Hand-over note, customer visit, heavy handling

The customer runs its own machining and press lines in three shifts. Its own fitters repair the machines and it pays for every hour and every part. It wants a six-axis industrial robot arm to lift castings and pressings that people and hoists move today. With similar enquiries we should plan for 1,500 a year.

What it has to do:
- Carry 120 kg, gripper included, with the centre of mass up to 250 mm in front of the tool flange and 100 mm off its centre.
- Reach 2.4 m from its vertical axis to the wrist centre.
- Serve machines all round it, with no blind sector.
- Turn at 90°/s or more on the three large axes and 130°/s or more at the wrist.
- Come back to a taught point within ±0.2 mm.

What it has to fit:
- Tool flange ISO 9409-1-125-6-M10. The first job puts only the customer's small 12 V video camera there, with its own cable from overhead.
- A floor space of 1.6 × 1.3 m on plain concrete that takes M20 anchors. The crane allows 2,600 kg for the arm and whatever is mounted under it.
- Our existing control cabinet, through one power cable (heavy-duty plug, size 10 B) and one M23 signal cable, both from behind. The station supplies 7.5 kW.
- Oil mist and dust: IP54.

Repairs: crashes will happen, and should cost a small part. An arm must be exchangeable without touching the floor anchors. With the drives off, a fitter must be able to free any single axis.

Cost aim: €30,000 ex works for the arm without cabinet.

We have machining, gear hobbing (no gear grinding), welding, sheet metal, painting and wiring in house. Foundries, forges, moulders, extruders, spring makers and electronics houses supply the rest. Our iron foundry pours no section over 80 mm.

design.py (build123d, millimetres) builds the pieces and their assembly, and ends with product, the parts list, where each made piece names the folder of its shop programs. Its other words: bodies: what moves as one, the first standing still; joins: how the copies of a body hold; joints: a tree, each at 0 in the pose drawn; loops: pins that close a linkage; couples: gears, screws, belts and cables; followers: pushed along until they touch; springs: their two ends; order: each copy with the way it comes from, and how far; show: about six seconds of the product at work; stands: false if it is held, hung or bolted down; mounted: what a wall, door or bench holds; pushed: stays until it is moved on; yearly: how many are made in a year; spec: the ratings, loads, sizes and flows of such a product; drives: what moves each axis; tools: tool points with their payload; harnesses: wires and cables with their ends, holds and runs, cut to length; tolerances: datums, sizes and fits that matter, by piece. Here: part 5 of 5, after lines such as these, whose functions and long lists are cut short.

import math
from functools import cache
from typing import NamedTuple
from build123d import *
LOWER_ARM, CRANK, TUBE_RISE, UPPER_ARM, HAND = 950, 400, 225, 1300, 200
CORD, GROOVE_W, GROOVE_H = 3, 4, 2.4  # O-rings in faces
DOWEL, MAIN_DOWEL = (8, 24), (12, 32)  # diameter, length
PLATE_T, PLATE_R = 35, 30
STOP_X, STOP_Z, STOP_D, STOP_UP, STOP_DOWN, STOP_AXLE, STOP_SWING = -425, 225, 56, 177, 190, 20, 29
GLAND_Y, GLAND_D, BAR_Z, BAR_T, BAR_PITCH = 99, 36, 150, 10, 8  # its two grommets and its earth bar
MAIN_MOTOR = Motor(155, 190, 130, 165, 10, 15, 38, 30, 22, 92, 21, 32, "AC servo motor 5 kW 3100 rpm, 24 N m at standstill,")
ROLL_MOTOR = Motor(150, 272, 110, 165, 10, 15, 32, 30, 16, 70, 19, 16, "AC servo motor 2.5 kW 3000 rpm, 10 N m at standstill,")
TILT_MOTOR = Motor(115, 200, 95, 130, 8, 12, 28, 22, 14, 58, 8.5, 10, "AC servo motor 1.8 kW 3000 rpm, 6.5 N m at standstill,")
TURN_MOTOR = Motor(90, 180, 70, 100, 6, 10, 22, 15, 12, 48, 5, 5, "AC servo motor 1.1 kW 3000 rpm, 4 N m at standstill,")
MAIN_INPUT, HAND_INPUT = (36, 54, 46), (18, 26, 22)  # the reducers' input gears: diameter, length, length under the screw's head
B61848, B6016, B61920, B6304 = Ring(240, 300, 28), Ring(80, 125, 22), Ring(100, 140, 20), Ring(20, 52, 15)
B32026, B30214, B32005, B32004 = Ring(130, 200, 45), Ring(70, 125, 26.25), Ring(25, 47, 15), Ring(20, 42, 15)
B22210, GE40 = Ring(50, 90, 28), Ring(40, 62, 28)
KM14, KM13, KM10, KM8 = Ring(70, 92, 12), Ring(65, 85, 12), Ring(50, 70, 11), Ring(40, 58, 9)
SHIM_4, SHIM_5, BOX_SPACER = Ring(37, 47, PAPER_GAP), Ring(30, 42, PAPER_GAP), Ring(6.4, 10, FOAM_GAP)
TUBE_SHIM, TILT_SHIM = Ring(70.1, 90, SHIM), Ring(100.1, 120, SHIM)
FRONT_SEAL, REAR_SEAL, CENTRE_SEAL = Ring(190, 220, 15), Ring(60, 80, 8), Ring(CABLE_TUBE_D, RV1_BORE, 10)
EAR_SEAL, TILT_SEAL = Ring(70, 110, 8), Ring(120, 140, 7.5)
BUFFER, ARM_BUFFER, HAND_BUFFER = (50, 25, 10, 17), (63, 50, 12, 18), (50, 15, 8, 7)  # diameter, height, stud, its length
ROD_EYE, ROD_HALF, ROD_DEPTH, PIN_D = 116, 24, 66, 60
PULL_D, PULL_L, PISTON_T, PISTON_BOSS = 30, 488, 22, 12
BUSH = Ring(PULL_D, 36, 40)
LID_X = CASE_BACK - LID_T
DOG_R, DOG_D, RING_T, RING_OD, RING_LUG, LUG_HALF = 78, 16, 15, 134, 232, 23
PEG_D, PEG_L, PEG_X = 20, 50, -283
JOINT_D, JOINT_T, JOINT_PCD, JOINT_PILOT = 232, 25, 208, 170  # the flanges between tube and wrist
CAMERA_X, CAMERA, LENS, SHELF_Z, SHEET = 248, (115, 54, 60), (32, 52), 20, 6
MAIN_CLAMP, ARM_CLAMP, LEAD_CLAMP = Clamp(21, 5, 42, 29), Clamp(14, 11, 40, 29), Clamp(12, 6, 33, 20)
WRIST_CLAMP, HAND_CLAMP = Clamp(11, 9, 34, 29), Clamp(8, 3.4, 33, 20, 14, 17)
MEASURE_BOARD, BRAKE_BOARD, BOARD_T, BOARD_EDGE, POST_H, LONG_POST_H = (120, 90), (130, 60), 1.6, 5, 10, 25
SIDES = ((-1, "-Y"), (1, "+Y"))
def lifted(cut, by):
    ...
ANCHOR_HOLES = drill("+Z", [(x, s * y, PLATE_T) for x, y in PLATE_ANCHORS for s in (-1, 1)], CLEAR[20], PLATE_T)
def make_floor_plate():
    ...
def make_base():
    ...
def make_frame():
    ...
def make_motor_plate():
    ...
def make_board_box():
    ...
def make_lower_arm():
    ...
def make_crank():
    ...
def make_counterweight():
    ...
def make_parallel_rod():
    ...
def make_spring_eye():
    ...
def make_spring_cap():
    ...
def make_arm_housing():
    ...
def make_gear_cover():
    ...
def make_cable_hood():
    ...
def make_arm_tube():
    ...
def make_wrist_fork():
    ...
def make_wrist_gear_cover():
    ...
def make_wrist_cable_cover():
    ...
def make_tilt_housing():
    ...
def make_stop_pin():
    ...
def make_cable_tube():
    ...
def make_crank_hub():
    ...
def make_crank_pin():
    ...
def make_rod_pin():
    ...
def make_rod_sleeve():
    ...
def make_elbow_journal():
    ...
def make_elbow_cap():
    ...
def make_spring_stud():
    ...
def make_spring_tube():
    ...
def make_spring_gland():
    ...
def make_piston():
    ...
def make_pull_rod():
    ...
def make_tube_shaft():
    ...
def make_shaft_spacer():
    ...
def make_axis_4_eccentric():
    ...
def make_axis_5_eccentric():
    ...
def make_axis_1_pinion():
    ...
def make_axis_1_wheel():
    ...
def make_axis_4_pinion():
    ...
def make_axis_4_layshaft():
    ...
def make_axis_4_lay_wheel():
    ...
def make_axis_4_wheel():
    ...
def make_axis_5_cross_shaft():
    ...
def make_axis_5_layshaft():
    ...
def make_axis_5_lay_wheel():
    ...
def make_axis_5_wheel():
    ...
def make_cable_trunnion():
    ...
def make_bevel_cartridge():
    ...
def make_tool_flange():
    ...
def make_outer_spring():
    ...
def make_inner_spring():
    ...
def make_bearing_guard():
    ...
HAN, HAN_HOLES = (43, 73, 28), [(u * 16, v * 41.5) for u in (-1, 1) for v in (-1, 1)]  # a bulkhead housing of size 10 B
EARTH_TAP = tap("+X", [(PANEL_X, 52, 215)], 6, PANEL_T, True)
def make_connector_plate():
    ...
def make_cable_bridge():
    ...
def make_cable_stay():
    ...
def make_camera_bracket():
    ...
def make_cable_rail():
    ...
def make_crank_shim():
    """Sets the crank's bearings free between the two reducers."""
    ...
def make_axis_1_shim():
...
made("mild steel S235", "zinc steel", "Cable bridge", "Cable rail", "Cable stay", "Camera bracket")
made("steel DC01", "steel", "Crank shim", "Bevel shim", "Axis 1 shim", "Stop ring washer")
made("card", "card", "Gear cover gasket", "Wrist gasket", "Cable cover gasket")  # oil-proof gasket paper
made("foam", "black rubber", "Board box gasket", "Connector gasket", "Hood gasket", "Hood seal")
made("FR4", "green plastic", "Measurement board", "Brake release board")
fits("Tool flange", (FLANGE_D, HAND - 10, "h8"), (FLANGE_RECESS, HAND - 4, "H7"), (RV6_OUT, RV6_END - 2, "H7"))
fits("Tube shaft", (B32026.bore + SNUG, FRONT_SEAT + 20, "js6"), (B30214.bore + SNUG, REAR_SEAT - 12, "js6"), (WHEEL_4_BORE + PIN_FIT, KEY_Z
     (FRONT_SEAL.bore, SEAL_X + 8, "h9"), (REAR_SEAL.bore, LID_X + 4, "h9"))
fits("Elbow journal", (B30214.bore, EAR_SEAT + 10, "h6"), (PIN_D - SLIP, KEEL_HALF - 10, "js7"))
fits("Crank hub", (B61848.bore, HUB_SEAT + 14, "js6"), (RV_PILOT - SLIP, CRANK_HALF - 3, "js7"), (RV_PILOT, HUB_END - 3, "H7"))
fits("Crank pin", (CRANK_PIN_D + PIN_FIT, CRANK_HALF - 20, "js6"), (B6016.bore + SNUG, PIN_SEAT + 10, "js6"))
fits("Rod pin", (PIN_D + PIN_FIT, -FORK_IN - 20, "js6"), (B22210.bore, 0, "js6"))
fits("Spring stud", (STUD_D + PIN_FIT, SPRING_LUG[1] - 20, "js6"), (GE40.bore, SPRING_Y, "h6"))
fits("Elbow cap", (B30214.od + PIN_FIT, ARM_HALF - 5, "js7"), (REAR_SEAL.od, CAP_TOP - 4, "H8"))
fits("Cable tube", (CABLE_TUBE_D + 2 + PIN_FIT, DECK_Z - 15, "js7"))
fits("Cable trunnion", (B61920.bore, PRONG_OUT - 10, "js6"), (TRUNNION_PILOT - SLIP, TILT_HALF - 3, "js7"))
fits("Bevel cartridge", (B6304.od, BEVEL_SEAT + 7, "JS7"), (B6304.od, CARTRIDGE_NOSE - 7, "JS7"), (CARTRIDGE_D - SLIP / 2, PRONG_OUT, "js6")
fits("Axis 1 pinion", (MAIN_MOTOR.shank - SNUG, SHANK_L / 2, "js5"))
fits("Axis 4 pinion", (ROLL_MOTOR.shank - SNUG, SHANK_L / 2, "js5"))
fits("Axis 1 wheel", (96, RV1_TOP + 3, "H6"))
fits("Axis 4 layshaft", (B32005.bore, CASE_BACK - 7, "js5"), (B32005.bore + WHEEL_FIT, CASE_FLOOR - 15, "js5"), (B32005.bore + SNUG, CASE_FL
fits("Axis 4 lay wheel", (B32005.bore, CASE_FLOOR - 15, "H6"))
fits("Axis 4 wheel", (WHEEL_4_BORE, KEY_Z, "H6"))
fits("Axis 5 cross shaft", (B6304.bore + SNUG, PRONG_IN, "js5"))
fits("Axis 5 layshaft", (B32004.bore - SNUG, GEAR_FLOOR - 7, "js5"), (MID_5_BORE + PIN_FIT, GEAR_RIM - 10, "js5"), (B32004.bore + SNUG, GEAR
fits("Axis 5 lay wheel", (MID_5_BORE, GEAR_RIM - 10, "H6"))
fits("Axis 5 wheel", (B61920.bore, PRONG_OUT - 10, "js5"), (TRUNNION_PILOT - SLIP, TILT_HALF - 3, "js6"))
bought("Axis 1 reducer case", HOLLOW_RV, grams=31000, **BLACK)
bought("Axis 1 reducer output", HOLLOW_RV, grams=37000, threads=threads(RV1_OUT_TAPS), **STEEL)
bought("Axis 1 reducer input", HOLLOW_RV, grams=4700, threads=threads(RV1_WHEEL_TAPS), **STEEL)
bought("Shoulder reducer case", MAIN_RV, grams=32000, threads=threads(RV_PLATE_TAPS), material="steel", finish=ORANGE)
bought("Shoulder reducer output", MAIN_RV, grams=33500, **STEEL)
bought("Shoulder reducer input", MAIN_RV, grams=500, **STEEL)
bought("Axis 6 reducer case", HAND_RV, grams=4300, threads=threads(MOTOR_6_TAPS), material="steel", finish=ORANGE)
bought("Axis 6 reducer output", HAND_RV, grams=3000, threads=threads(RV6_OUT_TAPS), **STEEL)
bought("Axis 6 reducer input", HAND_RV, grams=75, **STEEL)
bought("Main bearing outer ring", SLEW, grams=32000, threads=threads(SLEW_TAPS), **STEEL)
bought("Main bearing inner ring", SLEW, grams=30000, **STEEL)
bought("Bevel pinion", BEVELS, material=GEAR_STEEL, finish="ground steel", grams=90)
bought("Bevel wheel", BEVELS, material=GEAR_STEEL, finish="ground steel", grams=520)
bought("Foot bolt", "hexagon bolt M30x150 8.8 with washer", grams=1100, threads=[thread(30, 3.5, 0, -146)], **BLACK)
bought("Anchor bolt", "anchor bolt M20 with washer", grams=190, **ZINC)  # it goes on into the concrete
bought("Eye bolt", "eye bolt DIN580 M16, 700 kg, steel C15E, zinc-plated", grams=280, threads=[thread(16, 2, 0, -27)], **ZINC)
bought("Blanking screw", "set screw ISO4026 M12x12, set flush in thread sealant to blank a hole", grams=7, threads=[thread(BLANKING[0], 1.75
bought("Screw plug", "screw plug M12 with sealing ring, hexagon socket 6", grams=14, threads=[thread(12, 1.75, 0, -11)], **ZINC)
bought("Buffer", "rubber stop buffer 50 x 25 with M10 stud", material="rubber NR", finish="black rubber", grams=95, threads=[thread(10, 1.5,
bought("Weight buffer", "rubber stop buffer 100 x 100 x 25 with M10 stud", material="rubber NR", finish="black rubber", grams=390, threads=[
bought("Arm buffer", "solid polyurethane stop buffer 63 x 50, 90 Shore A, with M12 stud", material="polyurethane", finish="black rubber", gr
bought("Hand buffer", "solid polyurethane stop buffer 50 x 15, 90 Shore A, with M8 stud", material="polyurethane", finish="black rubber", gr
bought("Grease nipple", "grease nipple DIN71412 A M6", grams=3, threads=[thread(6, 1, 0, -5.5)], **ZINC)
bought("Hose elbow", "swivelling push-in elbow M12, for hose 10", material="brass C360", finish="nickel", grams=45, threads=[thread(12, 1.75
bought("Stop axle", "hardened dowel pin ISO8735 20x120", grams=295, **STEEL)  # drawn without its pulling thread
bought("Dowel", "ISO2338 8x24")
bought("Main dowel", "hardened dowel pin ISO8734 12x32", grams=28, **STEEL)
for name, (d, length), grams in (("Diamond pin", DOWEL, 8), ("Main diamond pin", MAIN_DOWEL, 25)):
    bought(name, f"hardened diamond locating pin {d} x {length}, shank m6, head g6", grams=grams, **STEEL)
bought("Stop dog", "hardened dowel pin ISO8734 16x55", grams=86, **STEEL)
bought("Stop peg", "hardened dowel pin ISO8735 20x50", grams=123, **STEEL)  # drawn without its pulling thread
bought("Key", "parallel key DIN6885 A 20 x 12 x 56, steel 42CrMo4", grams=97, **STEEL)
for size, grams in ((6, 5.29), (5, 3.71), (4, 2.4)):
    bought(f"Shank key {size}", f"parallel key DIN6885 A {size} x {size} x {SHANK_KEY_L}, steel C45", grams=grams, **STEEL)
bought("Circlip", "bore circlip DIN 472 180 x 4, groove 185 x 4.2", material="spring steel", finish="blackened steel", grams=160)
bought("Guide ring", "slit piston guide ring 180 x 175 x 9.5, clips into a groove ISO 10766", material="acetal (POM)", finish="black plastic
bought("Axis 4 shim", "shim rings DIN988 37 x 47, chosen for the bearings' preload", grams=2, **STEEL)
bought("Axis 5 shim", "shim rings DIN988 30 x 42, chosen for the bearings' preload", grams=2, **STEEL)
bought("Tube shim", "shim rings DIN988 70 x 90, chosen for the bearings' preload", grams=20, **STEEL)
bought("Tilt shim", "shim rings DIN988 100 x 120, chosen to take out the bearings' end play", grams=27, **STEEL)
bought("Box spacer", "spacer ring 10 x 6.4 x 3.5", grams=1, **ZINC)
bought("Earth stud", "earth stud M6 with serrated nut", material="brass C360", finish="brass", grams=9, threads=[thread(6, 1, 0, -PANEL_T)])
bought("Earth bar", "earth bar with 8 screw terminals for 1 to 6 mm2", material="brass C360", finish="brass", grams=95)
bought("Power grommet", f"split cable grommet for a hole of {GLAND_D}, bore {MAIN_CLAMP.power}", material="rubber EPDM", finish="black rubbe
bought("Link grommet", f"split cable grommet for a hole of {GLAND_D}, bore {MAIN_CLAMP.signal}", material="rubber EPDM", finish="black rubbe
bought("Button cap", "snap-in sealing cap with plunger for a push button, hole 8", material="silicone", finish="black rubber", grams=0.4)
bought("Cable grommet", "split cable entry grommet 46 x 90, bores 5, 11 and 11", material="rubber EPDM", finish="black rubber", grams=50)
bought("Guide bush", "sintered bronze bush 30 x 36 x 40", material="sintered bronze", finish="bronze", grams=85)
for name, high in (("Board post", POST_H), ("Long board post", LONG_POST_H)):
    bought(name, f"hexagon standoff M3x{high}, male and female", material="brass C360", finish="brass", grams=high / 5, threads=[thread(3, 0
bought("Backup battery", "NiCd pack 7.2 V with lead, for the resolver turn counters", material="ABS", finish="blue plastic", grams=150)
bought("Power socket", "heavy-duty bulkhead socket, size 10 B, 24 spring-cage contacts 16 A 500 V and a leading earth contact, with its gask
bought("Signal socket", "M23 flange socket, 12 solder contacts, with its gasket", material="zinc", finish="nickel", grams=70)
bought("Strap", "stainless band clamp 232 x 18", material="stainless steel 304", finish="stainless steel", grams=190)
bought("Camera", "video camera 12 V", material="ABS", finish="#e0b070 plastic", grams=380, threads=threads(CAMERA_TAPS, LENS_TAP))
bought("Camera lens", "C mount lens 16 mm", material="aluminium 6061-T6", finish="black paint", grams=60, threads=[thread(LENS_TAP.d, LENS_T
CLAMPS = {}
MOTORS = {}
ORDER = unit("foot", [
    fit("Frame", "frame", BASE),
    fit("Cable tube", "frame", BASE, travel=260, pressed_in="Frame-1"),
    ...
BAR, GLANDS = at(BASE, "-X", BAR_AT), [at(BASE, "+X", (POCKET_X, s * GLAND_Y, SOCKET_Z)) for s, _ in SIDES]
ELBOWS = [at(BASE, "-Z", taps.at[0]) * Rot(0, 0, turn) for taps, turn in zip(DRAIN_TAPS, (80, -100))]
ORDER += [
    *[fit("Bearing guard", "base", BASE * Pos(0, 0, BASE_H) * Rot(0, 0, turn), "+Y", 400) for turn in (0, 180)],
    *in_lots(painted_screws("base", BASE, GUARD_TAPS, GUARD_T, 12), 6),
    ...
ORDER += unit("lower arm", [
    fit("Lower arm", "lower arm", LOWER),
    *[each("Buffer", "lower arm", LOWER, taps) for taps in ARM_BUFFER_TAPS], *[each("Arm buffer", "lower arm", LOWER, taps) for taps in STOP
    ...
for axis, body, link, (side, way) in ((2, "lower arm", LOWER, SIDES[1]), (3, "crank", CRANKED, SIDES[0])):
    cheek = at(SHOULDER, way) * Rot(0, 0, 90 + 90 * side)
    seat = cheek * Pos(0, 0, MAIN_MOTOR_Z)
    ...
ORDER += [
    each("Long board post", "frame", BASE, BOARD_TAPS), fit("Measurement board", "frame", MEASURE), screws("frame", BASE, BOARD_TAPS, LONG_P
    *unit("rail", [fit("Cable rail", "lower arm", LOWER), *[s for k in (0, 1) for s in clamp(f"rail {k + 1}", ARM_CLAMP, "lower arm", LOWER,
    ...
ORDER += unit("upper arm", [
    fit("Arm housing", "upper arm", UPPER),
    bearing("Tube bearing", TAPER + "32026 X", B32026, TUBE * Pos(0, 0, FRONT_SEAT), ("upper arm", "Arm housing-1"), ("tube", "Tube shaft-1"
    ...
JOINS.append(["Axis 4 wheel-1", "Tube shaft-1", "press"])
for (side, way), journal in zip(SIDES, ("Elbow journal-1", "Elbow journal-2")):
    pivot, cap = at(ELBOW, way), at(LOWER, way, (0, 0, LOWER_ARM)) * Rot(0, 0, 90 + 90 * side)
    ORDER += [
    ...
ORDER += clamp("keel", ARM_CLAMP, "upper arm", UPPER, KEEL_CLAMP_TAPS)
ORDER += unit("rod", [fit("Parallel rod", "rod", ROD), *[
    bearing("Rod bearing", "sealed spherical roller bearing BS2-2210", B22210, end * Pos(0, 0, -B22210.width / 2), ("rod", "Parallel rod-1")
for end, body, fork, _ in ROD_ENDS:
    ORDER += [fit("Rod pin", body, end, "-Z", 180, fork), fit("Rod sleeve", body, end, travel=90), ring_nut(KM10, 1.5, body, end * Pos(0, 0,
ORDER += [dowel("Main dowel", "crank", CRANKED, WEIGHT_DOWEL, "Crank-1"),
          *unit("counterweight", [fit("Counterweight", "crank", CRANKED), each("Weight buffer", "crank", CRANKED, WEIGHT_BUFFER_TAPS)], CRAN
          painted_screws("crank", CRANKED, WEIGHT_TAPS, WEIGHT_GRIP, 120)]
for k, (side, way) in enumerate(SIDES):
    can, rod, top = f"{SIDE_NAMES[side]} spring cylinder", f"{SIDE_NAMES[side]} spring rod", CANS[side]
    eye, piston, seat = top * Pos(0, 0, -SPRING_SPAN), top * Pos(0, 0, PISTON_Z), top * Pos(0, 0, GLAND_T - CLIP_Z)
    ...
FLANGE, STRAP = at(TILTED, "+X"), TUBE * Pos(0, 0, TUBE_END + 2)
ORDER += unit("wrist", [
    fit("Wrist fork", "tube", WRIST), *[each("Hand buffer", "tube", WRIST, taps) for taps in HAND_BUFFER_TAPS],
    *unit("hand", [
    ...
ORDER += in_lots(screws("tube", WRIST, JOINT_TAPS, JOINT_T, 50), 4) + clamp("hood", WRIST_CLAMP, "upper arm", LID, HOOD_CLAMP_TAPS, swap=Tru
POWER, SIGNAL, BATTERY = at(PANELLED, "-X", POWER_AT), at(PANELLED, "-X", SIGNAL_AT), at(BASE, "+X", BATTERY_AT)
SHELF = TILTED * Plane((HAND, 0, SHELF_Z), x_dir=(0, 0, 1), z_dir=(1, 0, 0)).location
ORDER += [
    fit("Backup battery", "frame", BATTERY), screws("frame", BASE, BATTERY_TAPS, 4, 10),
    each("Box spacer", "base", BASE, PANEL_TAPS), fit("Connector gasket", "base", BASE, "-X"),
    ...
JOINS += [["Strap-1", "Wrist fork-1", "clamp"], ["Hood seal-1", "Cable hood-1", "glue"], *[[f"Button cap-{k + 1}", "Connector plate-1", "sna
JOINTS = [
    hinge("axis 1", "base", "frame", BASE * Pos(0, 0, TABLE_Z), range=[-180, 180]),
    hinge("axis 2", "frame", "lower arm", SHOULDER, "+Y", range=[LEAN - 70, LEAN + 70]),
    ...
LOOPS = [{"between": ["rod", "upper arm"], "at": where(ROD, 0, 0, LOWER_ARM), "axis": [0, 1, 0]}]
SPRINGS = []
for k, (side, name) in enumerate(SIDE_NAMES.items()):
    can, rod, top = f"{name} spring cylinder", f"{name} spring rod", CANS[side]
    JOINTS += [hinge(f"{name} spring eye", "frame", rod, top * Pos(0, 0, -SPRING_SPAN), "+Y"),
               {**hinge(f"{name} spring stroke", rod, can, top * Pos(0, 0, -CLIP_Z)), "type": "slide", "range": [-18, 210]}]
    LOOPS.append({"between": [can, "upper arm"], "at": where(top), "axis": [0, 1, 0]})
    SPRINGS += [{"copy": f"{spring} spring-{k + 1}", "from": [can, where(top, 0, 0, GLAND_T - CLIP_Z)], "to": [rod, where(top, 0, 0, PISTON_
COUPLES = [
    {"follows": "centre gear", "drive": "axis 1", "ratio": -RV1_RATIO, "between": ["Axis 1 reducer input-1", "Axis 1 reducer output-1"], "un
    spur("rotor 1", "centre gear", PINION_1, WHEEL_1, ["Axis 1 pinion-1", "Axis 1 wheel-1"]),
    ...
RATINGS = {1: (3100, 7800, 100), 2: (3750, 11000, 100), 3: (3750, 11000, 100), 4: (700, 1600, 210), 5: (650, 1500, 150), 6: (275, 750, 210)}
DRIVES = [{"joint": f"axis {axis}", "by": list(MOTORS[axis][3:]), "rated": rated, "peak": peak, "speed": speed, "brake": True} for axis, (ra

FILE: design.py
# ================================================================ wiring
# The cabinet is left out. It fuses every rail, and sends through the two floor cables:
#   the protective earth, over the socket's leading contact to a bar in the base, and from there by one wire each to the connector plate and the motors;
#   400 V three-phase from six drives: 10 A to each of motors 1 to 3, 5.5 A to motor 4, 4 A to motor 5, 2.5 A to motor 6;
#   LIFT, 24 V 4 A, which frees all brakes through the release board while its stop chain holds the drives' contactors in;
#   +24V, 4 A, which each release button switches to its brake; the loop through the motors' thermal sensors, which opens the stop chain;
#   +12V, 0.3 A, and an RS-485 pair for the measurement board, which excites and reads the six resolvers and grounds their screens.
PHASES = {1: (2.5, 10), 2: (2.5, 10), 3: (2.5, 10), 4: (1.5, 5.5), 5: (1, 4), 6: (1, 2.5)}  # mm2, A
BRAKE_AMPS = {1: 0.8, 2: 0.8, 3: 0.8, 4: 0.6, 5: 0.5, 6: 0.4}
LINK, CORE_COLOURS = ["+12V", "GND", "LINK_A", "LINK_B"], ["red", "black", "yellow", "blue", "white", "brown"]
HEAVY, FINE = 0, 1  # the two bores of a clamp, and the two sockets of a motor


def resolver_nets(axis):
    return ["EXC_P", "EXC_N", *[f"{wave}{axis}_{leg}" for wave in ("SIN", "COS") for leg in "PN"]]


def plug(by, frame, point, way, **more):
    return {"by": by, "at": where(frame, *point), "out": toward(frame, way), **more}


def motor_end(axis, kind, leaves=None, **more):
    motor, frame, _, stator, _ = MOTORS[axis]
    by = "lead" if axis == 6 else ("M17 8" if axis == 5 else "M23 8", "M12 8")[kind]
    more |= {"exit": toward(frame, leaves)} if leaves else {}
    return {f"m{axis}": plug(by, frame, *motor_sockets(motor)[kind], on=stator, **more)}


PAIRS = {"pair 5": ("M17 8", 22), "pair 6": ("M17 8", -1), "pair": ("M12 17", -22)}  # a 630 V power plug for each motor, and one for the resolvers


def coupling(name, way, mate, **more):
    """A plug pair under the gear case, where the wrist's harnesses part from the arm's."""
    by, y = PAIRS[name]
    return {name: plug(by, UPPER, (-240, y, -170), way, body="upper arm", mates=f"{mate}.{name}", keyed=f"insert coded for {name}", **more)}


def hand_coupling(kind, way, mate):
    """A plug pair under the wrist's cable cover, where motor 6 parts from the wrist."""
    return {"hand pair": plug(("Mini-Fit 2x4", "Micro-Fit 2x4")[kind], WRIST, (-222, 116, (-8, 10)[kind]), way, body="tube", mates=f"{mate}.hand pair", row=[0, 1, 0])}


def clamped(kind, *names, later=False):
    return {name: {"by": copy, "at": where(place, clamp_bores(size)[kind][0], 0, size.foot + size.high / 2), "along": toward(place, "+Y"), **({"after": copy} if later else {})}
            for name in names for copy, place, size in [CLAMPS[name]]}


def entry(ref):
    return {"grommet": {"by": "Cable grommet-1", "at": where(BASE, ENTRY_X, ENTRY_Y, ENTRIES[ref][0]), "along": [1, 0, 0]}}


def led(frame, *points):
    return [where(frame, *p) for p in points]


def sleeved(*via, cover="sleeve"):
    return {"via": list(via), "cover": cover}


def arm_end(axis):
    return f"m{axis}" if axis < 5 else f"pair {axis}"


def motor_wires(axis, starts, end):
    """Pins 1 to 6 are U, V, W, earth, brake and its return; 7 and 8 are the thermal sensor's."""
    mm2, amps = PHASES[axis]
    wires = [*[(f"{phase}{axis}", f"{mm2} mm2 flex 600 V black", amps) for phase in "UVW"], ("PE", f"{mm2} mm2 flex green-yellow"),
             *[(net, f"0.5 mm2 flex PTFE {colour}", BRAKE_AMPS[axis]) for net, colour in ((f"BRAKE{axis}", "red"), ("GND", "blue"))],
             *[(f"PTC{k}", SENSOR_WIRE) for k in (axis - 1, axis)]]
    return [[net, start, f"{end}.{k + 1}", *wire] for k, (start, (net, *wire)) in enumerate(zip(starts, wires))]


def extension(axis, start, end):
    return motor_wires(axis, [f"{start}.{k + 1}" for k in range(8)], end)


def screen(start, end):
    return ["GND", str(start), str(end), "screen"]


def resolver_cable(axis, start, slot, end, end_slot=0):
    """Three twisted pairs. In a plug for several, each takes six pins, and the screens follow the last."""
    first_screen = {"board": 19, "pair": 13}
    return {"kind": "6x0.14 screened twisted robot cable", "d": 5, "from": start, "to": end,
            "cores": [*[[net, str(6 * slot + k + 1), str(6 * end_slot + k + 1), CORE_COLOURS[k], 0.05] for k, net in enumerate(resolver_nets(axis))],
                      screen(first_screen.get(start, 7) + slot, first_screen.get(end, 7) + end_slot)]}


def link_cores():
    return [*[[net, str(k + 1), str(k + 1), CORE_COLOURS[k], 0.3] for k, net in enumerate(LINK)], screen(5, 5)]


def to_base(kind):
    """Out of the closed room through its grommet, and past the stop pin."""
    side = SIDES[kind][0]
    return led(GLANDS[kind], (0, 0, -12), (0, 0, 24)) + led(BASE, (-330, side * 80, 165), (-240, side * 20, 78))


def to_cheek(side, kind):
    """Out through the slot, and in a loop up into the clamp."""
    out = 14 * kind
    return led(BASE, *[(x, side * y, z) for x, y, z in ((-62, 190, 650 + out), (-64, 246, 645 + out), (-64 + out, 278, 595), (-35 + out, 270, 520 + out), (40, 266, 502 + out), (135 - out, 265, 550))])


def round_hub(kind):
    y = (114, 98)[kind]
    return led(SHOULDER, (-215, y, -150), (-275, y, -30), (-215, y, 85), (-95, y, 135))


def over_elbow(kind):
    y = (8, -8)[kind]
    return led(LOWER, (-5, 60 + y, 700), (-10, y, 830)) + led(ELBOW, (-5, y, 20))


def to_motor_4(kind):
    return led(UPPER, (-165 + 10 * kind, -50, -140), (-160 + 14 * kind, -150, -130), (-70, -222 + 38 * kind, -125))


def through_seal(kind):
    x, y, _ = HOOD_SLOTS[kind]
    return led(LID, (x + 12, y, HOOD_SEAL_Z - 7), (x - 10, y, HOOD_SEAL_Z + HOOD_SEAL_T + 7))


def to_fork(kind):
    return led(WRIST, (-540, 45, (-14, 14)[kind]), (-455, 68, (-8, 8)[kind]), (-345, 69, (-7, 7)[kind]), (-298, 88, (-7, 8)[kind]))


def over_axis_5(kind):
    """The leads cross the axis square to it, so that tilting bends them and doesn't twist them."""
    return led(WRIST, (-110, 123, (12, 24)[kind]), (-55, 126, (38, 52)[kind]), ((-12, -4)[kind], 128, (20, 28)[kind]))


def to_trunnion(kind):
    """Back under the clamp that turns with the hand, and down through the trunnion."""
    return led(TILTED, *[(x, y, SIDES[kind][0] * 5) for x, y in ((58, 128), (58, 106), (8, 106), (2, 52))])


SENSOR_WIRE = "0.25 mm2 flex PTFE white"
THERMAL = ["socket.22", *[f"{arm_end(axis)}.{number}" for axis in PHASES for number in (7, 8)], "socket.23"]
RAIL_HOLDS, HAND_HOLDS, CLOSED = ("rail 1", "rail 2"), ("fork", "hand"), {"after": "@wrist"}
INSERT = {str(k + 1): where(POWER, 9 * (k % 3 - 1), 7.5 * (k // 3 - 3.5), -14) for k in range(24)} | {"PE": where(POWER, 0, -31.5, -14)}
STRAP_EYE = STRAP * Rot(0, 0, 200)
HARNESSES = [
    {"name": "Arm power", "after": "@rail",
     "ends": {"socket": plug("spring", POWER, (0, 0, -14), "-Z", on="Power socket-1", pins=INSERT, amps=16),
              "bar": plug("ferrule", BAR, (0, -6, BAR_T / 2), "-Y", on="Earth bar-1", row=toward(BAR, "+X"), pitch=BAR_PITCH),
              "earth": plug("ring M6", PANELLED, lifted(EARTH_TAP, 4)[0], "-Z", on="Earth stud-1", row=[1, 0, 0]),
              "feed": {"board": "Brake release board-1", "ref": "J1"}, "brakes": {"board": "Brake release board-1", "ref": "J2"},
              **motor_end(1, HEAVY, "-X"), **motor_end(2, HEAVY, "-Z"), **motor_end(3, HEAVY, "-Z"), **motor_end(4, HEAVY, "-Z", **CLOSED),
              **coupling("pair 5", "+X", "Wrist power", **CLOSED), **coupling("pair 6", "+X", "Wrist power", **CLOSED)},
     "holds": {**clamped(HEAVY, *RAIL_HOLDS), **clamped(HEAVY, "base", "bridge", "cheek 2", "cheek 3", "post", "keel", later=True),
               "branch": {"at": where(GLANDS[HEAVY], 0, 0, -24), "along": [1, 0, 0]}},
     "runs": [["socket", 55, "branch"], ["earth", 110, "bar"], {"via": ["bar", 137, *led(BASE, (-482, -30, 190), (-478, -84, 198)), "branch"], "dressed": True},
              *[{"via": [end, cut, *led(BASE, (-472, y, 110), (-480, y - 18, 160), (-472, y / 3 - 74, 190)), "branch"], "dressed": True} for end, cut, y in (("feed", 163, -64), ("brakes", 159, -84))],
              sleeved("branch", 360, *to_base(HEAVY), "base"),
              sleeved("base", 635, *led(BASE, (-40, -4, 78), (0, -4, 180)), "bridge"),
              sleeved("bridge", 245, *led(BASE, (0, -60, 625), (30, -125, 622)), "m1"),
              *[run for axis, side in ((3, -1), (2, 1)) for run in (
                  sleeved("bridge", 755, *led(BASE, (-45, side * 55, 630)), *to_cheek(side, HEAVY), f"cheek {axis}", cover="orange sleeve"),
                  sleeved(f"cheek {axis}", 300, f"m{axis}", cover="orange sleeve"))],
              sleeved("bridge", 185, "post"), sleeved("post", 640, *round_hub(HEAVY), "rail 1"), sleeved("rail 1", 310, "rail 2"),
              sleeved("rail 2", 580, *over_elbow(HEAVY), "keel"), sleeved("keel", 500, *to_motor_4(HEAVY), "m4"), *[sleeved("keel", 95, arm_end(axis)) for axis in (5, 6)]],
     "wires": [*[wire for axis in PHASES for wire in motor_wires(axis, [*[f"socket.{3 * axis - k}" for k in (2, 1, 0)], f"bar.{axis + 1}", f"brakes.{axis}", f"brakes.{axis + 6}"], arm_end(axis))],
               *[[net, f"socket.{19 + k}", f"feed.{k + 1}", f"0.75 mm2 flex PTFE {colour}", 3.9] for k, (net, colour) in enumerate((("+24V", "red"), ("LIFT", "orange"), ("GND", "blue")))],
               *[["PE", a, b, "2.5 mm2 flex green-yellow"] for a, b in (("socket.PE", "bar.1"), ("bar.8", "earth.1"))],
               *[[f"PTC{k}", a, b, SENSOR_WIRE] for k, (a, b) in enumerate(zip(THERMAL[::2], THERMAL[1::2]))]]},
    {"name": "Wrist power", "after": "Strap-1",
     "ends": {**coupling("pair 5", "-X", "Arm power", **CLOSED), **coupling("pair 6", "-X", "Arm power", **CLOSED), **motor_end(5, HEAVY), **hand_coupling(HEAVY, "-X", "Motor 6 power")},
     "holds": {**clamped(HEAVY, "hood", later=True), **clamped(HEAVY, "stay"), "branch": {"at": where(LID, LID_X - 8, 10, HOOD_SEAL_Z - 14), "along": toward(LID, (-2, 0, 1))}},
     "runs": [*[sleeved(arm_end(axis), 46, "branch") for axis in (5, 6)], sleeved("branch", 105, *through_seal(HEAVY), "hood"),
              sleeved("hood", 1125, *led(UPPER, (-330, 6, -3), (130, 6, 0)), "stay"), sleeved("stay", 120, "m5"), sleeved("stay", 450, *to_fork(HEAVY), "hand pair")],
     "wires": extension(5, "pair 5", "m5") + extension(6, "pair 6", "hand pair")},
    {"name": "Motor 6 power", "after": "Strap-1",
     "ends": {**hand_coupling(HEAVY, "+X", "Wrist power"), **motor_end(6, HEAVY)}, "holds": clamped(HEAVY, *HAND_HOLDS),
     "runs": [sleeved("hand pair", 53, "fork", 225, *over_axis_5(HEAVY), "hand"), {**sleeved("hand", 175, *to_trunnion(HEAVY), "m6"), "dressed": True}],
     "wires": extension(6, "hand pair", "m6")},
    {"name": "Link", "after": "@rail",
     "ends": {"socket": plug("solder", SIGNAL, (0, 0, -14), "-Z", on="Signal socket-1", row=toward(SIGNAL, "+X"), pitch=3.5), "board": {"board": "Measurement board-1", "ref": "J1"}},
     "holds": {**clamped(FINE, "base", "bridge", later=True), **entry("J1")},
     "runs": [["socket", 415, *to_base(FINE), "base", 635, *led(BASE, (-40, 12, 78), (0, 12, 180)), "bridge",
               415, *led(BASE, (14, -30, 612), (30, -90, 585), (90, -105, 560), (220, -102, 562)), "grommet", 72, "board"]],
     "cables": [{"kind": "4x0.25 screened twisted robot cable", "d": 5.2, "from": "socket", "to": "board", "cores": link_cores()}]},
    {"name": "Frame resolvers", "after": "@rail",
     "ends": {"board": {"board": "Measurement board-1", "ref": "J2"}, **motor_end(1, FINE, "+X"), **motor_end(2, FINE, "-Z"), **motor_end(3, FINE, "-Z")},
     "holds": {"branch": {"at": where(BASE, 245, ENTRY_Y, ENTRIES["J2"][0]), "along": [1, 0, 0]}, **entry("J2"), **clamped(FINE, "cheek 2", "cheek 3", later=True)},
     "runs": [["board", 71, "grommet", 24, "branch", 105, "m1"],
              sleeved("branch", 845, *led(BASE, (120, -130, 570), (0, -130, 600)), *to_cheek(-1, FINE), "cheek 3", cover="orange sleeve"),
              sleeved("branch", 1105, *led(BASE, (120, -115, 570), (-50, -90, 560), (-90, 30, 580)), *to_cheek(1, FINE), "cheek 2", cover="orange sleeve"),
              *[sleeved(f"cheek {axis}", 315, f"m{axis}", cover="orange sleeve") for axis in (2, 3)]],
     "cables": [resolver_cable(axis, "board", axis - 1, f"m{axis}") for axis in (1, 2, 3)]},

    {"name": "Arm resolvers", "after": "@rail",
     "ends": {"board": {"board": "Measurement board-1", "ref": "J3"}, **motor_end(4, FINE, "-Z", **CLOSED), **coupling("pair", "+X", "Wrist resolvers", **CLOSED)},
     "holds": {**clamped(FINE, *RAIL_HOLDS), **clamped(FINE, "post", "keel", later=True), **entry("J3")},
     "runs": [["board", 71, "grommet", 580, *led(BASE, (228, -40, 605), (232, 70, 570), (150, 135, 555), (30, 142, 565), (-6, 118, 605)), "post",
               625, *round_hub(FINE), "rail 1", 310, "rail 2", 562, *over_elbow(FINE), "keel", 105, "pair"], ["keel", 465, *to_motor_4(FINE), "m4"]],
     "cables": [resolver_cable(4, "board", 0, "m4"), resolver_cable(5, "board", 1, "pair"), resolver_cable(6, "board", 2, "pair", 1)]},
    {"name": "Wrist resolvers", "after": "Strap-1",
     "ends": {**coupling("pair", "-X", "Arm resolvers", **CLOSED), **motor_end(5, FINE), **hand_coupling(FINE, "-X", "Motor 6 resolver")},
     "holds": {**clamped(FINE, "hood", later=True), **clamped(FINE, "stay")},
     "runs": [["pair", 165, *through_seal(FINE), "hood", 1160, *led(UPPER, (-330, -6, -3), (130, -6, 0)), "stay", 455, *to_fork(FINE), "hand pair"], ["stay", 130, "m5"]],
     "cables": [resolver_cable(5, "pair", 0, "m5"), resolver_cable(6, "pair", 1, "hand pair")]},
    # The resolver's own fine leads, twisted in pairs, in a copper braid with a drain wire
    {"name": "Motor 6 resolver", "after": "Strap-1",
     "ends": {**hand_coupling(FINE, "+X", "Wrist resolvers"), **motor_end(6, FINE)}, "holds": clamped(FINE, *HAND_HOLDS),
     "runs": [sleeved("hand pair", 55, "fork", 225, *over_axis_5(FINE), "hand", cover="braid"), {**sleeved("hand", 183, *to_trunnion(FINE), "m6", cover="braid"), "dressed": True}],
     "wires": [[net, f"hand pair.{k + 1}", f"m6.{k + 1}", f"0.14 mm2 flex PTFE {colour}", 0.05] for k, (net, colour) in enumerate(zip([*resolver_nets(6), "GND"], [*CORE_COLOURS, "grey"]))]},
    {"name": "Drain hose", "after": "Hose elbow-2",
     "ends": {name: plug("fitting", ELBOWS[k], (24, 0, 14), "+X", on=f"Hose elbow-{k + 1}") for k, name in enumerate(("sump", "skirt"))},
     "runs": [["sump", 310, "skirt"]], "cables": [{"kind": "PU hose, bore 8", "d": 10, "from": "sump", "to": "skirt"}]},
    {"name": "Battery", "after": "Backup battery-1",
     "ends": {"pack": plug("lead", BATTERY, (-15, 10, 36), "-X", on="Backup battery-1"), "board": {"board": "Measurement board-1", "ref": "J4"}},
     "runs": [["pack", 55, "board"]],
     "wires": [["VBAT", "pack.1", "board.1", "AWG24 red", 0.1], ["GND", "pack.2", "board.2", "AWG24 black", 0.1]]},
    *[{"name": f"{name} floor cable",
       "ends": {"plug": plug(by, socket, (0, 0, HAN[2]), "+Z", on=f"{name} socket-1", row=toward(socket, "+Y")), "cabinet": plug("open", FLOOR, (-1080, y, 60), "+X")},
       "runs": [sleeved("plug", 545, "cabinet", cover="grey sleeve")], "cables": [{"kind": kind, "d": d, "from": "plug", "to": "cabinet"}]}
      for name, socket, by, kind, d, y in (("Power", POWER, "heavy-duty", "motor cable", 24, -140), ("Signal", SIGNAL, "M23 12", "screened measurement cable", 12, -40))],
    {"name": "Camera",
     "ends": {"rig": plug("open", BASE, (-1010, -30, 1490), (1, 0, -3), body="rod"), "camera": plug("M8 4", SHELF, (-CAMERA[2], 0, CAMERA_X - HAND + 20), "-X", on="Camera-1")},
     "holds": {"rod": {"tie": "Parallel rod-1", "at": where(ROD, 0, -ROD_HALF - 2, 560), "along": toward(ROD, "+Z")},
               "motor": {"by": "tape", "on": MOTORS[4][3], "at": where(UPPER, 70, -284, -10), "along": toward(UPPER, (3, 0, -1))},
               "strap": {"tie": "Strap-1", "at": where(STRAP_EYE, JOINT_D / 2 + 18, 0, 9), "along": toward(STRAP_EYE, "-Y")}},
     "runs": [["rig", 1015, *led(BASE, (-880, -30, 1220), (-690, -30, 1140), (-490, -30, 1230)), "rod", 1095, *led(UPPER, (-170, -120, -260), (-150, -250, -115), (-140, -295, -30), (-70, -295, 35)), "motor",
               1270, *led(UPPER, (350, -140, -85), (600, -100, -130), (760, -110, -310), (900, -120, -260)), "strap",
               1565, *led(WRIST, (-290, -60, 200), (-170, 120, 290), (-100, 300, 50), (-200, 200, -260)), "camera"]],
     "cables": [{"kind": "camera robot cable", "d": 7, "from": "rig", "to": "camera", "amps": 0.3}]}]


def copies(name, piece):
    return [place * piece for place in PLACES[name]]


if __name__ == "__main__":
    assembly = Compound(children=[
        *copies("Frame", make_frame()),  # Frame
        *copies("Cable tube", make_cable_tube()),  # Cable tube
        *copies("Axis 1 wheel", make_axis_1_wheel()),  # Axis 1 wheel
        *copies("Base", make_base()),  # Base
        *copies("Bearing guard", make_bearing_guard()),  # Bearing guard
        *copies("Stop pin", make_stop_pin()),  # Stop pin
        *copies("Cable bridge", make_cable_bridge()),  # Cable bridge
        *copies("Axis 1 pinion", make_axis_1_pinion()),  # Axis 1 pinion
        *copies("Lower arm", make_lower_arm()),  # Lower arm
        *copies("Cable rail", make_cable_rail()),  # Cable rail
        *copies("Crank", make_crank()),  # Crank
        *copies("Crank hub", make_crank_hub()),  # Crank hub
        *copies("Crank pin", make_crank_pin()),  # Crank pin
        *copies("Crank shim", make_crank_shim()),  # Crank shim
        *copies("Motor plate", make_motor_plate()),  # Motor plate
        *copies("Arm housing", make_arm_housing()),  # Arm housing
        *copies("Arm tube", make_arm_tube()),  # Arm tube
        *copies("Tube shaft", make_tube_shaft()),  # Tube shaft
        *copies("Shaft spacer", make_shaft_spacer()),  # Shaft spacer
        *copies("Axis 4 layshaft", make_axis_4_layshaft()),  # Axis 4 layshaft
        *copies("Axis 4 lay wheel", make_axis_4_lay_wheel()),  # Axis 4 lay wheel
        *copies("Axis 4 wheel", make_axis_4_wheel()),  # Axis 4 wheel
        *copies("Gear cover gasket", make_gear_cover_gasket()),  # Gear cover gasket
        *copies("Gear cover", make_gear_cover()),  # Gear cover
        *copies("Axis 4 pinion", make_axis_4_pinion()),  # Axis 4 pinion
        *copies("Elbow journal", make_elbow_journal()),  # Elbow journal
        *copies("Elbow cap", make_elbow_cap()),  # Elbow cap
        *copies("Parallel rod", make_parallel_rod()),  # Parallel rod
        *copies("Rod pin", make_rod_pin()),  # Rod pin
        *copies("Rod sleeve", make_rod_sleeve()),  # Rod sleeve
        *copies("Counterweight", make_counterweight()),  # Counterweight
        *copies("Spring stud", make_spring_stud()),  # Spring stud
        *copies("Spring tube", make_spring_tube()),  # Spring tube
        *copies("Spring cap", make_spring_cap()),  # Spring cap
        *copies("Piston", make_piston()),  # Piston
        *copies("Pull rod", make_pull_rod()),  # Pull rod
        *copies("Outer spring", make_outer_spring()),  # Outer spring
        *copies("Inner spring", make_inner_spring()),  # Inner spring
        *copies("Spring gland", make_spring_gland()),  # Spring gland
        *copies("Spring eye", make_spring_eye()),  # Spring eye
        *copies("Wrist fork", make_wrist_fork()),  # Wrist fork
        *copies("Tilt housing", make_tilt_housing()),  # Tilt housing
        *copies("Tool flange", make_tool_flange()),  # Tool flange
        *copies("Axis 5 wheel", make_axis_5_wheel()),  # Axis 5 wheel
        *copies("Cable trunnion", make_cable_trunnion()),  # Cable trunnion
        *copies("Bevel cartridge", make_bevel_cartridge()),  # Bevel cartridge
        *copies("Bevel shim", make_bevel_shim()),  # Bevel shim
        *copies("Axis 5 cross shaft", make_axis_5_cross_shaft()),  # Axis 5 cross shaft
        *copies("Axis 5 layshaft", make_axis_5_layshaft()),  # Axis 5 layshaft
        *copies("Axis 5 lay wheel", make_axis_5_lay_wheel()),  # Axis 5 lay wheel
        *copies("Wrist gasket", make_wrist_gasket()),  # Wrist gasket
        *copies("Wrist gear cover", make_wrist_gear_cover()),  # Wrist gear cover
        *copies("Cable stay", make_cable_stay()),  # Cable stay
        *copies("Measurement board", make_measurement_board()),  # Measurement board
        *copies("Connector plate", make_connector_plate()),  # Connector plate
        *copies("Brake release board", make_brake_release_board()),  # Brake release board
        *copies("Board box gasket", make_board_box_gasket()),  # Board box gasket
        *copies("Board box", make_board_box()),  # Board box
        *copies("Cable hood", make_cable_hood()),  # Cable hood
        *copies("Wrist cable cover", make_wrist_cable_cover()),  # Wrist cable cover
        *copies("Camera bracket", make_camera_bracket()),  # Camera bracket
        *copies("Floor plate", make_floor_plate()),  # Floor plate
        *copies("Axis 1 shim", make_axis_1_shim()),  # Axis 1 shim
        *copies("Axis 4 eccentric", make_axis_4_eccentric()),  # Axis 4 eccentric
        *copies("Axis 5 eccentric", make_axis_5_eccentric()),  # Axis 5 eccentric
        *copies("Stop ring", make_stop_ring()),  # Stop ring
        *copies("Stop ring washer", make_stop_ring_washer()),  # Stop ring washer
        *copies("Connector gasket", make_connector_gasket()),  # Connector gasket
        *copies("Hood gasket", make_hood_gasket()),  # Hood gasket
        *copies("Hood seal", make_hood_seal()),  # Hood seal
        *copies("Cable cover gasket", make_cable_cover_gasket()),  # Cable cover gasket
        *copies("Axis 1 reducer case", make_hollow_case()),  # Axis 1 reducer case
        *copies("Axis 1 reducer output", make_hollow_output()),  # Axis 1 reducer output
        *copies("Axis 1 reducer input", make_hollow_input()),  # Axis 1 reducer input
        *copies("Centre seal", make_seal(CENTRE_SEAL)),  # Centre seal
        *copies("O-ring 345", make_o_ring(345 + CORD)),  # O-ring 345
        *copies("Main bearing outer ring", make_slew_outer()),  # Main bearing outer ring
        *copies("Main bearing inner ring", make_slew_inner()),  # Main bearing inner ring
        *copies("Stop axle", make_dowel(STOP_AXLE, 120)),  # Stop axle
        *copies("Earth stud", make_earth_stud()),  # Earth stud
        *copies("Earth bar", make_earth_bar()),  # Earth bar
        *copies("Power grommet", make_round_grommet(MAIN_CLAMP.power)),  # Power grommet
        *copies("Link grommet", make_round_grommet(MAIN_CLAMP.signal)),  # Link grommet
        *copies("Screw plug", make_screw_plug()),  # Screw plug
        *copies("Blanking screw", make_blanking_screw()),  # Blanking screw
        *copies("Cable grommet", make_cable_grommet()),  # Cable grommet
        *copies("Cable clamp 21", make_clamp(MAIN_CLAMP)),  # Cable clamp 21
        *copies("Cable clamp 14", make_clamp(ARM_CLAMP)),  # Cable clamp 14
        *copies("Main motor stator", make_stator(MAIN_MOTOR)),  # Main motor stator
        *copies("Main motor rotor", make_rotor(MAIN_MOTOR)),  # Main motor rotor
        *copies("Main brake 32 N m", make_motor_ring(MAIN_MOTOR, 1)),  # Main brake 32 N m
        *copies("Main resolver", make_motor_ring(MAIN_MOTOR, 2)),  # Main resolver
        *copies("O-ring 137", make_o_ring(137 + CORD)),  # O-ring 137
        *copies("Buffer", make_buffer(*BUFFER)),  # Buffer
        *copies("Arm buffer", make_buffer(*ARM_BUFFER)),  # Arm buffer
        *copies("Hand buffer", make_buffer(*HAND_BUFFER)),  # Hand buffer
        *copies("Weight buffer", make_weight_buffer()),  # Weight buffer
        *copies("Crank hub bearing outer ring", make_outer_ring(B61848)),  # Crank hub bearing outer ring
        *copies("Crank hub bearing inner ring", make_inner_ring(B61848)),  # Crank hub bearing inner ring
        *copies("Crank pin bearing outer ring", make_outer_ring(B6016)),  # Crank pin bearing outer ring
        *copies("Crank pin bearing inner ring", make_inner_ring(B6016)),  # Crank pin bearing inner ring
        *copies("Shoulder reducer case", make_reducer_case()),  # Shoulder reducer case
        *copies("Shoulder reducer output", make_reducer_output()),  # Shoulder reducer output
        *copies("Shoulder reducer input", make_input_gear(MAIN_MOTOR, *MAIN_INPUT)),  # Shoulder reducer input
        *copies("O-ring 271", make_o_ring(271 + CORD)),  # O-ring 271
        *copies("Cable clamp 12", make_clamp(LEAD_CLAMP)),  # Cable clamp 12
        *copies("Tube bearing outer ring", make_outer_ring(B32026, True)),  # Tube bearing outer ring
        *copies("Tube bearing inner ring", make_inner_ring(B32026, True)),  # Tube bearing inner ring
        *copies("Front seal", make_seal(FRONT_SEAL)),  # Front seal
        *copies("Arm bearing outer ring", make_outer_ring(B30214, True)),  # Arm bearing outer ring
        *copies("Arm bearing inner ring", make_inner_ring(B30214, True)),  # Arm bearing inner ring
        *copies("Axis 4 lay bearing outer ring", make_outer_ring(B32005, True)),  # Axis 4 lay bearing outer ring
        *copies("Axis 4 lay bearing inner ring", make_inner_ring(B32005, True)),  # Axis 4 lay bearing inner ring
        *copies("Key", make_key()),  # Key
        *copies("Shank key 6", make_shank_key(6)),  # Shank key 6
        *copies("Shank key 5", make_shank_key(5)),  # Shank key 5
        *copies("Shank key 4", make_shank_key(4)),  # Shank key 4
        *copies("Ring nut M70", make_ring_nut(KM14)),  # Ring nut M70
        *copies("Ring nut M65", make_ring_nut(KM13)),  # Ring nut M65
        *copies("Dowel", make_dowel(*DOWEL)),  # Dowel
        *copies("Main dowel", make_dowel(*MAIN_DOWEL)),  # Main dowel
        *copies("Diamond pin", make_diamond_pin(*DOWEL)),  # Diamond pin
        *copies("Main diamond pin", make_diamond_pin(*MAIN_DOWEL)),  # Main diamond pin
        *copies("Stop dog", make_dowel(DOG_D, 55)),  # Stop dog
        *copies("Stop peg", make_dowel(PEG_D, PEG_L)),  # Stop peg
        *copies("Tube shim", make_ring(TUBE_SHIM)),  # Tube shim
        *copies("Tilt shim", make_ring(TILT_SHIM)),  # Tilt shim
        *copies("Axis 4 shim", make_ring(SHIM_4)),  # Axis 4 shim
        *copies("Rear seal", make_seal(REAR_SEAL)),  # Rear seal
        *copies("Ear seal", make_seal(EAR_SEAL)),  # Ear seal
        *copies("Tilt seal", make_seal(TILT_SEAL)),  # Tilt seal
        *copies("Grease nipple", make_grease_nipple()),  # Grease nipple
        *copies("Hose elbow", make_hose_elbow()),  # Hose elbow
        *copies("Roll motor stator", make_stator(ROLL_MOTOR)),  # Roll motor stator
        *copies("Roll motor rotor", make_rotor(ROLL_MOTOR)),  # Roll motor rotor
        *copies("Roll brake 16 N m", make_motor_ring(ROLL_MOTOR, 1)),  # Roll brake 16 N m
        *copies("Roll resolver", make_motor_ring(ROLL_MOTOR, 2)),  # Roll resolver
        *copies("O-ring 117", make_o_ring(117 + CORD)),  # O-ring 117
        *copies("Cable clamp 11", make_clamp(WRIST_CLAMP)),  # Cable clamp 11
        *copies("Rod bearing outer ring", make_outer_ring(B22210)),  # Rod bearing outer ring
        *copies("Rod bearing inner ring", make_inner_ring(B22210)),  # Rod bearing inner ring
        *copies("Ring nut M50", make_ring_nut(KM10)),  # Ring nut M50
        *copies("Guide ring", make_guide_ring()),  # Guide ring
        *copies("Guide bush", make_ring(BUSH._replace(bore=PULL_D + 0.08))),  # Guide bush
        *copies("Circlip", make_circlip()),  # Circlip
        *copies("Spring bearing outer ring", make_outer_ring(GE40)),  # Spring bearing outer ring
        *copies("Spring bearing inner ring", make_inner_ring(GE40)),  # Spring bearing inner ring
        *copies("Ring nut M40", make_ring_nut(KM8)),  # Ring nut M40
        *copies("Axis 6 reducer case", make_hand_case()),  # Axis 6 reducer case
        *copies("Axis 6 reducer output", make_hand_output()),  # Axis 6 reducer output
        *copies("Axis 6 reducer input", make_input_gear(TURN_MOTOR, *HAND_INPUT)),  # Axis 6 reducer input
        *copies("Turn motor stator", make_stator(TURN_MOTOR)),  # Turn motor stator
        *copies("Turn motor rotor", make_rotor(TURN_MOTOR)),  # Turn motor rotor
        *copies("Turn brake 5 N m", make_motor_ring(TURN_MOTOR, 1)),  # Turn brake 5 N m
        *copies("Turn resolver", make_motor_ring(TURN_MOTOR, 2)),  # Turn resolver
        *copies("O-ring 77", make_o_ring(77 + CORD)),  # O-ring 77
        *copies("Axis 5 lay bearing outer ring", make_outer_ring(B32004, True)),  # Axis 5 lay bearing outer ring
        *copies("Axis 5 lay bearing inner ring", make_inner_ring(B32004, True)),  # Axis 5 lay bearing inner ring
        *copies("Tilt bearing outer ring", make_outer_ring(B61920)),  # Tilt bearing outer ring
        *copies("Tilt bearing inner ring", make_inner_ring(B61920)),  # Tilt bearing inner ring
        *copies("Cross shaft bearing outer ring", make_outer_ring(B6304)),  # Cross shaft bearing outer ring
        *copies("Cross shaft bearing inner ring", make_inner_ring(B6304)),  # Cross shaft bearing inner ring
        *copies("Bevel wheel", make_bevel_wheel()),  # Bevel wheel
        *copies("Axis 5 shim", make_ring(SHIM_5)),  # Axis 5 shim
        *copies("Tilt motor stator", make_stator(TILT_MOTOR)),  # Tilt motor stator
        *copies("Tilt motor rotor", make_rotor(TILT_MOTOR)),  # Tilt motor rotor

        *copies("Tilt brake 10 N m", make_motor_ring(TILT_MOTOR, 1)),  # Tilt brake 10 N m
        *copies("Tilt resolver", make_motor_ring(TILT_MOTOR, 2)),  # Tilt resolver
        *copies("O-ring 102", make_o_ring(102 + CORD)),  # O-ring 102
        *copies("Bevel pinion", make_bevel_pinion()),  # Bevel pinion
        *copies("Cable clamp 8", make_clamp(HAND_CLAMP)),  # Cable clamp 8
        *copies("Strap", make_strap()),  # Strap
        *copies("Board post", make_post(POST_H)),  # Board post
        *copies("Long board post", make_post(LONG_POST_H)),  # Long board post
        *copies("Backup battery", make_battery()),  # Backup battery
        *copies("Power socket", make_power_socket()),  # Power socket
        *copies("Signal socket", make_signal_socket()),  # Signal socket
        *copies("Button cap", make_button_cap()),  # Button cap
        *copies("Box spacer", make_ring(BOX_SPACER)),  # Box spacer
        *copies("Camera", make_camera()),  # Camera
        *copies("Camera lens", make_lens()),  # Camera lens
        *copies("Foot bolt", make_bolt(30, 150, 46, 56)),  # Foot bolt
        *copies("Eye bolt", make_eye_bolt()),  # Eye bolt
        *copies("Anchor bolt", make_bolt(20, PLATE_T + 4, 30, 44)),  # Anchor bolt
        *copies("Screw M8x40", make_screw(8, 40)),  # Screw M8x40
        *copies("Screw M8x90", make_screw(8, 90)),  # Screw M8x90
        *copies("Screw M6x70", make_screw(6, 70)),  # Screw M6x70
        *copies("Screw M4x60", make_screw(4, 60)),  # Screw M4x60
        *copies("Screw M12x50", make_screw(12, 50)),  # Screw M12x50
        *copies("Screw M12x55", make_screw(12, 55)),  # Screw M12x55
        *copies("Screw M16x50", make_screw(16, 50)),  # Screw M16x50
        *copies("Painted screw M8x12", make_screw(8, 12)),  # Painted screw M8x12
        *copies("Screw M6x40", make_screw(6, 40)),  # Screw M6x40
        *copies("Screw M6x35", make_screw(6, 35)),  # Screw M6x35
        *copies("Screw M8x16", make_screw(8, 16)),  # Screw M8x16
        *copies("Screw M10x30", make_screw(10, 30)),  # Screw M10x30
        *copies("Screw M6x12", make_screw(6, 12)),  # Screw M6x12
        *copies("Painted screw M12x50", make_screw(12, 50)),  # Painted screw M12x50
        *copies("Screw M16x180", make_screw(16, 180)),  # Screw M16x180
        *copies("Painted screw M12x30", make_screw(12, 30)),  # Painted screw M12x30
        *copies("Painted screw M10x30", make_screw(10, 30)),  # Painted screw M10x30
        *copies("Screw M16x100", make_screw(16, 100)),  # Screw M16x100
        *copies("Screw M10x50", make_screw(10, 50)),  # Screw M10x50
        *copies("Painted screw M8x30", make_screw(8, 30)),  # Painted screw M8x30
        *copies("Painted screw M20x120", make_screw(20, 120)),  # Painted screw M20x120
        *copies("Screw M6x20", make_screw(6, 20)),  # Screw M6x20
        *copies("Screw M8x25", make_screw(8, 25)),  # Screw M8x25
        *copies("Screw M10x35", make_screw(10, 35)),  # Screw M10x35
        *copies("Painted screw M6x20", make_screw(6, 20)),  # Painted screw M6x20
        *copies("Screw M6x16", make_screw(6, 16)),  # Screw M6x16
        *copies("Screw M3x6", make_screw(3, 6)),  # Screw M3x6
        *copies("Screw M4x10", make_screw(4, 10)),  # Screw M4x10
        *copies("Screw M4x8", make_screw(4, 8)),  # Screw M4x8
        *copies("Painted screw M6x40", make_screw(6, 40)),  # Painted screw M6x40
        *copies("Screw M10x20", make_screw(10, 20)),  # Screw M10x20
        *copies("Painted screw M6x25", make_screw(6, 25)),  # Painted screw M6x25
        *copies("Painted screw M6x55", make_screw(6, 55)),  # Painted screw M6x55
        *copies("Screw M12x70", make_screw(12, 70)),  # Screw M12x70
        *copies("Screw M6x45", make_screw(6, 45)),  # Screw M6x45
    ])

product = {
    "name": "Six-axis industrial robot arm, 120 kg, 2.4 m",
    "yearly": 1500,
    "pieces": PIECES, "bodies": BODIES, "joins": JOINS, "order": ORDER, "tolerances": TOLERANCES,
    "joints": JOINTS, "loops": LOOPS, "couples": COUPLES, "springs": SPRINGS, "drives": DRIVES, "harnesses": HARNESSES,
    "followers": [{"joint": "stop ring", "between": ["Stop ring-1", "Stop peg-1"], "pushed": True}],
    "tools": [{"on": "Tool flange-1", "at": where(FLANGE, 0, 0, HAND), "payload_kg": 120}],
    "stands": False, "mounted": ["Floor plate-1", *[f"Anchor bolt-{k + 1}" for k in range(len(ANCHOR_HOLES.at))]],
    "spec": {"grams": 2300000, "watts": 7500, "ip": 54},  # the robot's 1,870 kg, and an estimated 430 kg of floor plate
    "show": [
        {"move": {"axis 2": 52, "axis 3": 32, "axis 5": -53}, "seconds": 1.4},
        {"move": {"axis 2": 20, "axis 3": -12, "axis 5": -130, "axis 6": 90}, "seconds": 1.2},
        {"move": {"axis 1": -75, "axis 4": 170, "axis 5": -70, "axis 6": -120}, "seconds": 1.4},
        {"move": {"axis 2": 45, "axis 3": 36, "axis 4": 0, "axis 5": -57}, "seconds": 1.2},
        {"move": {f"axis {axis}": 0 for axis in RATINGS}, "seconds": 1.4}],
}
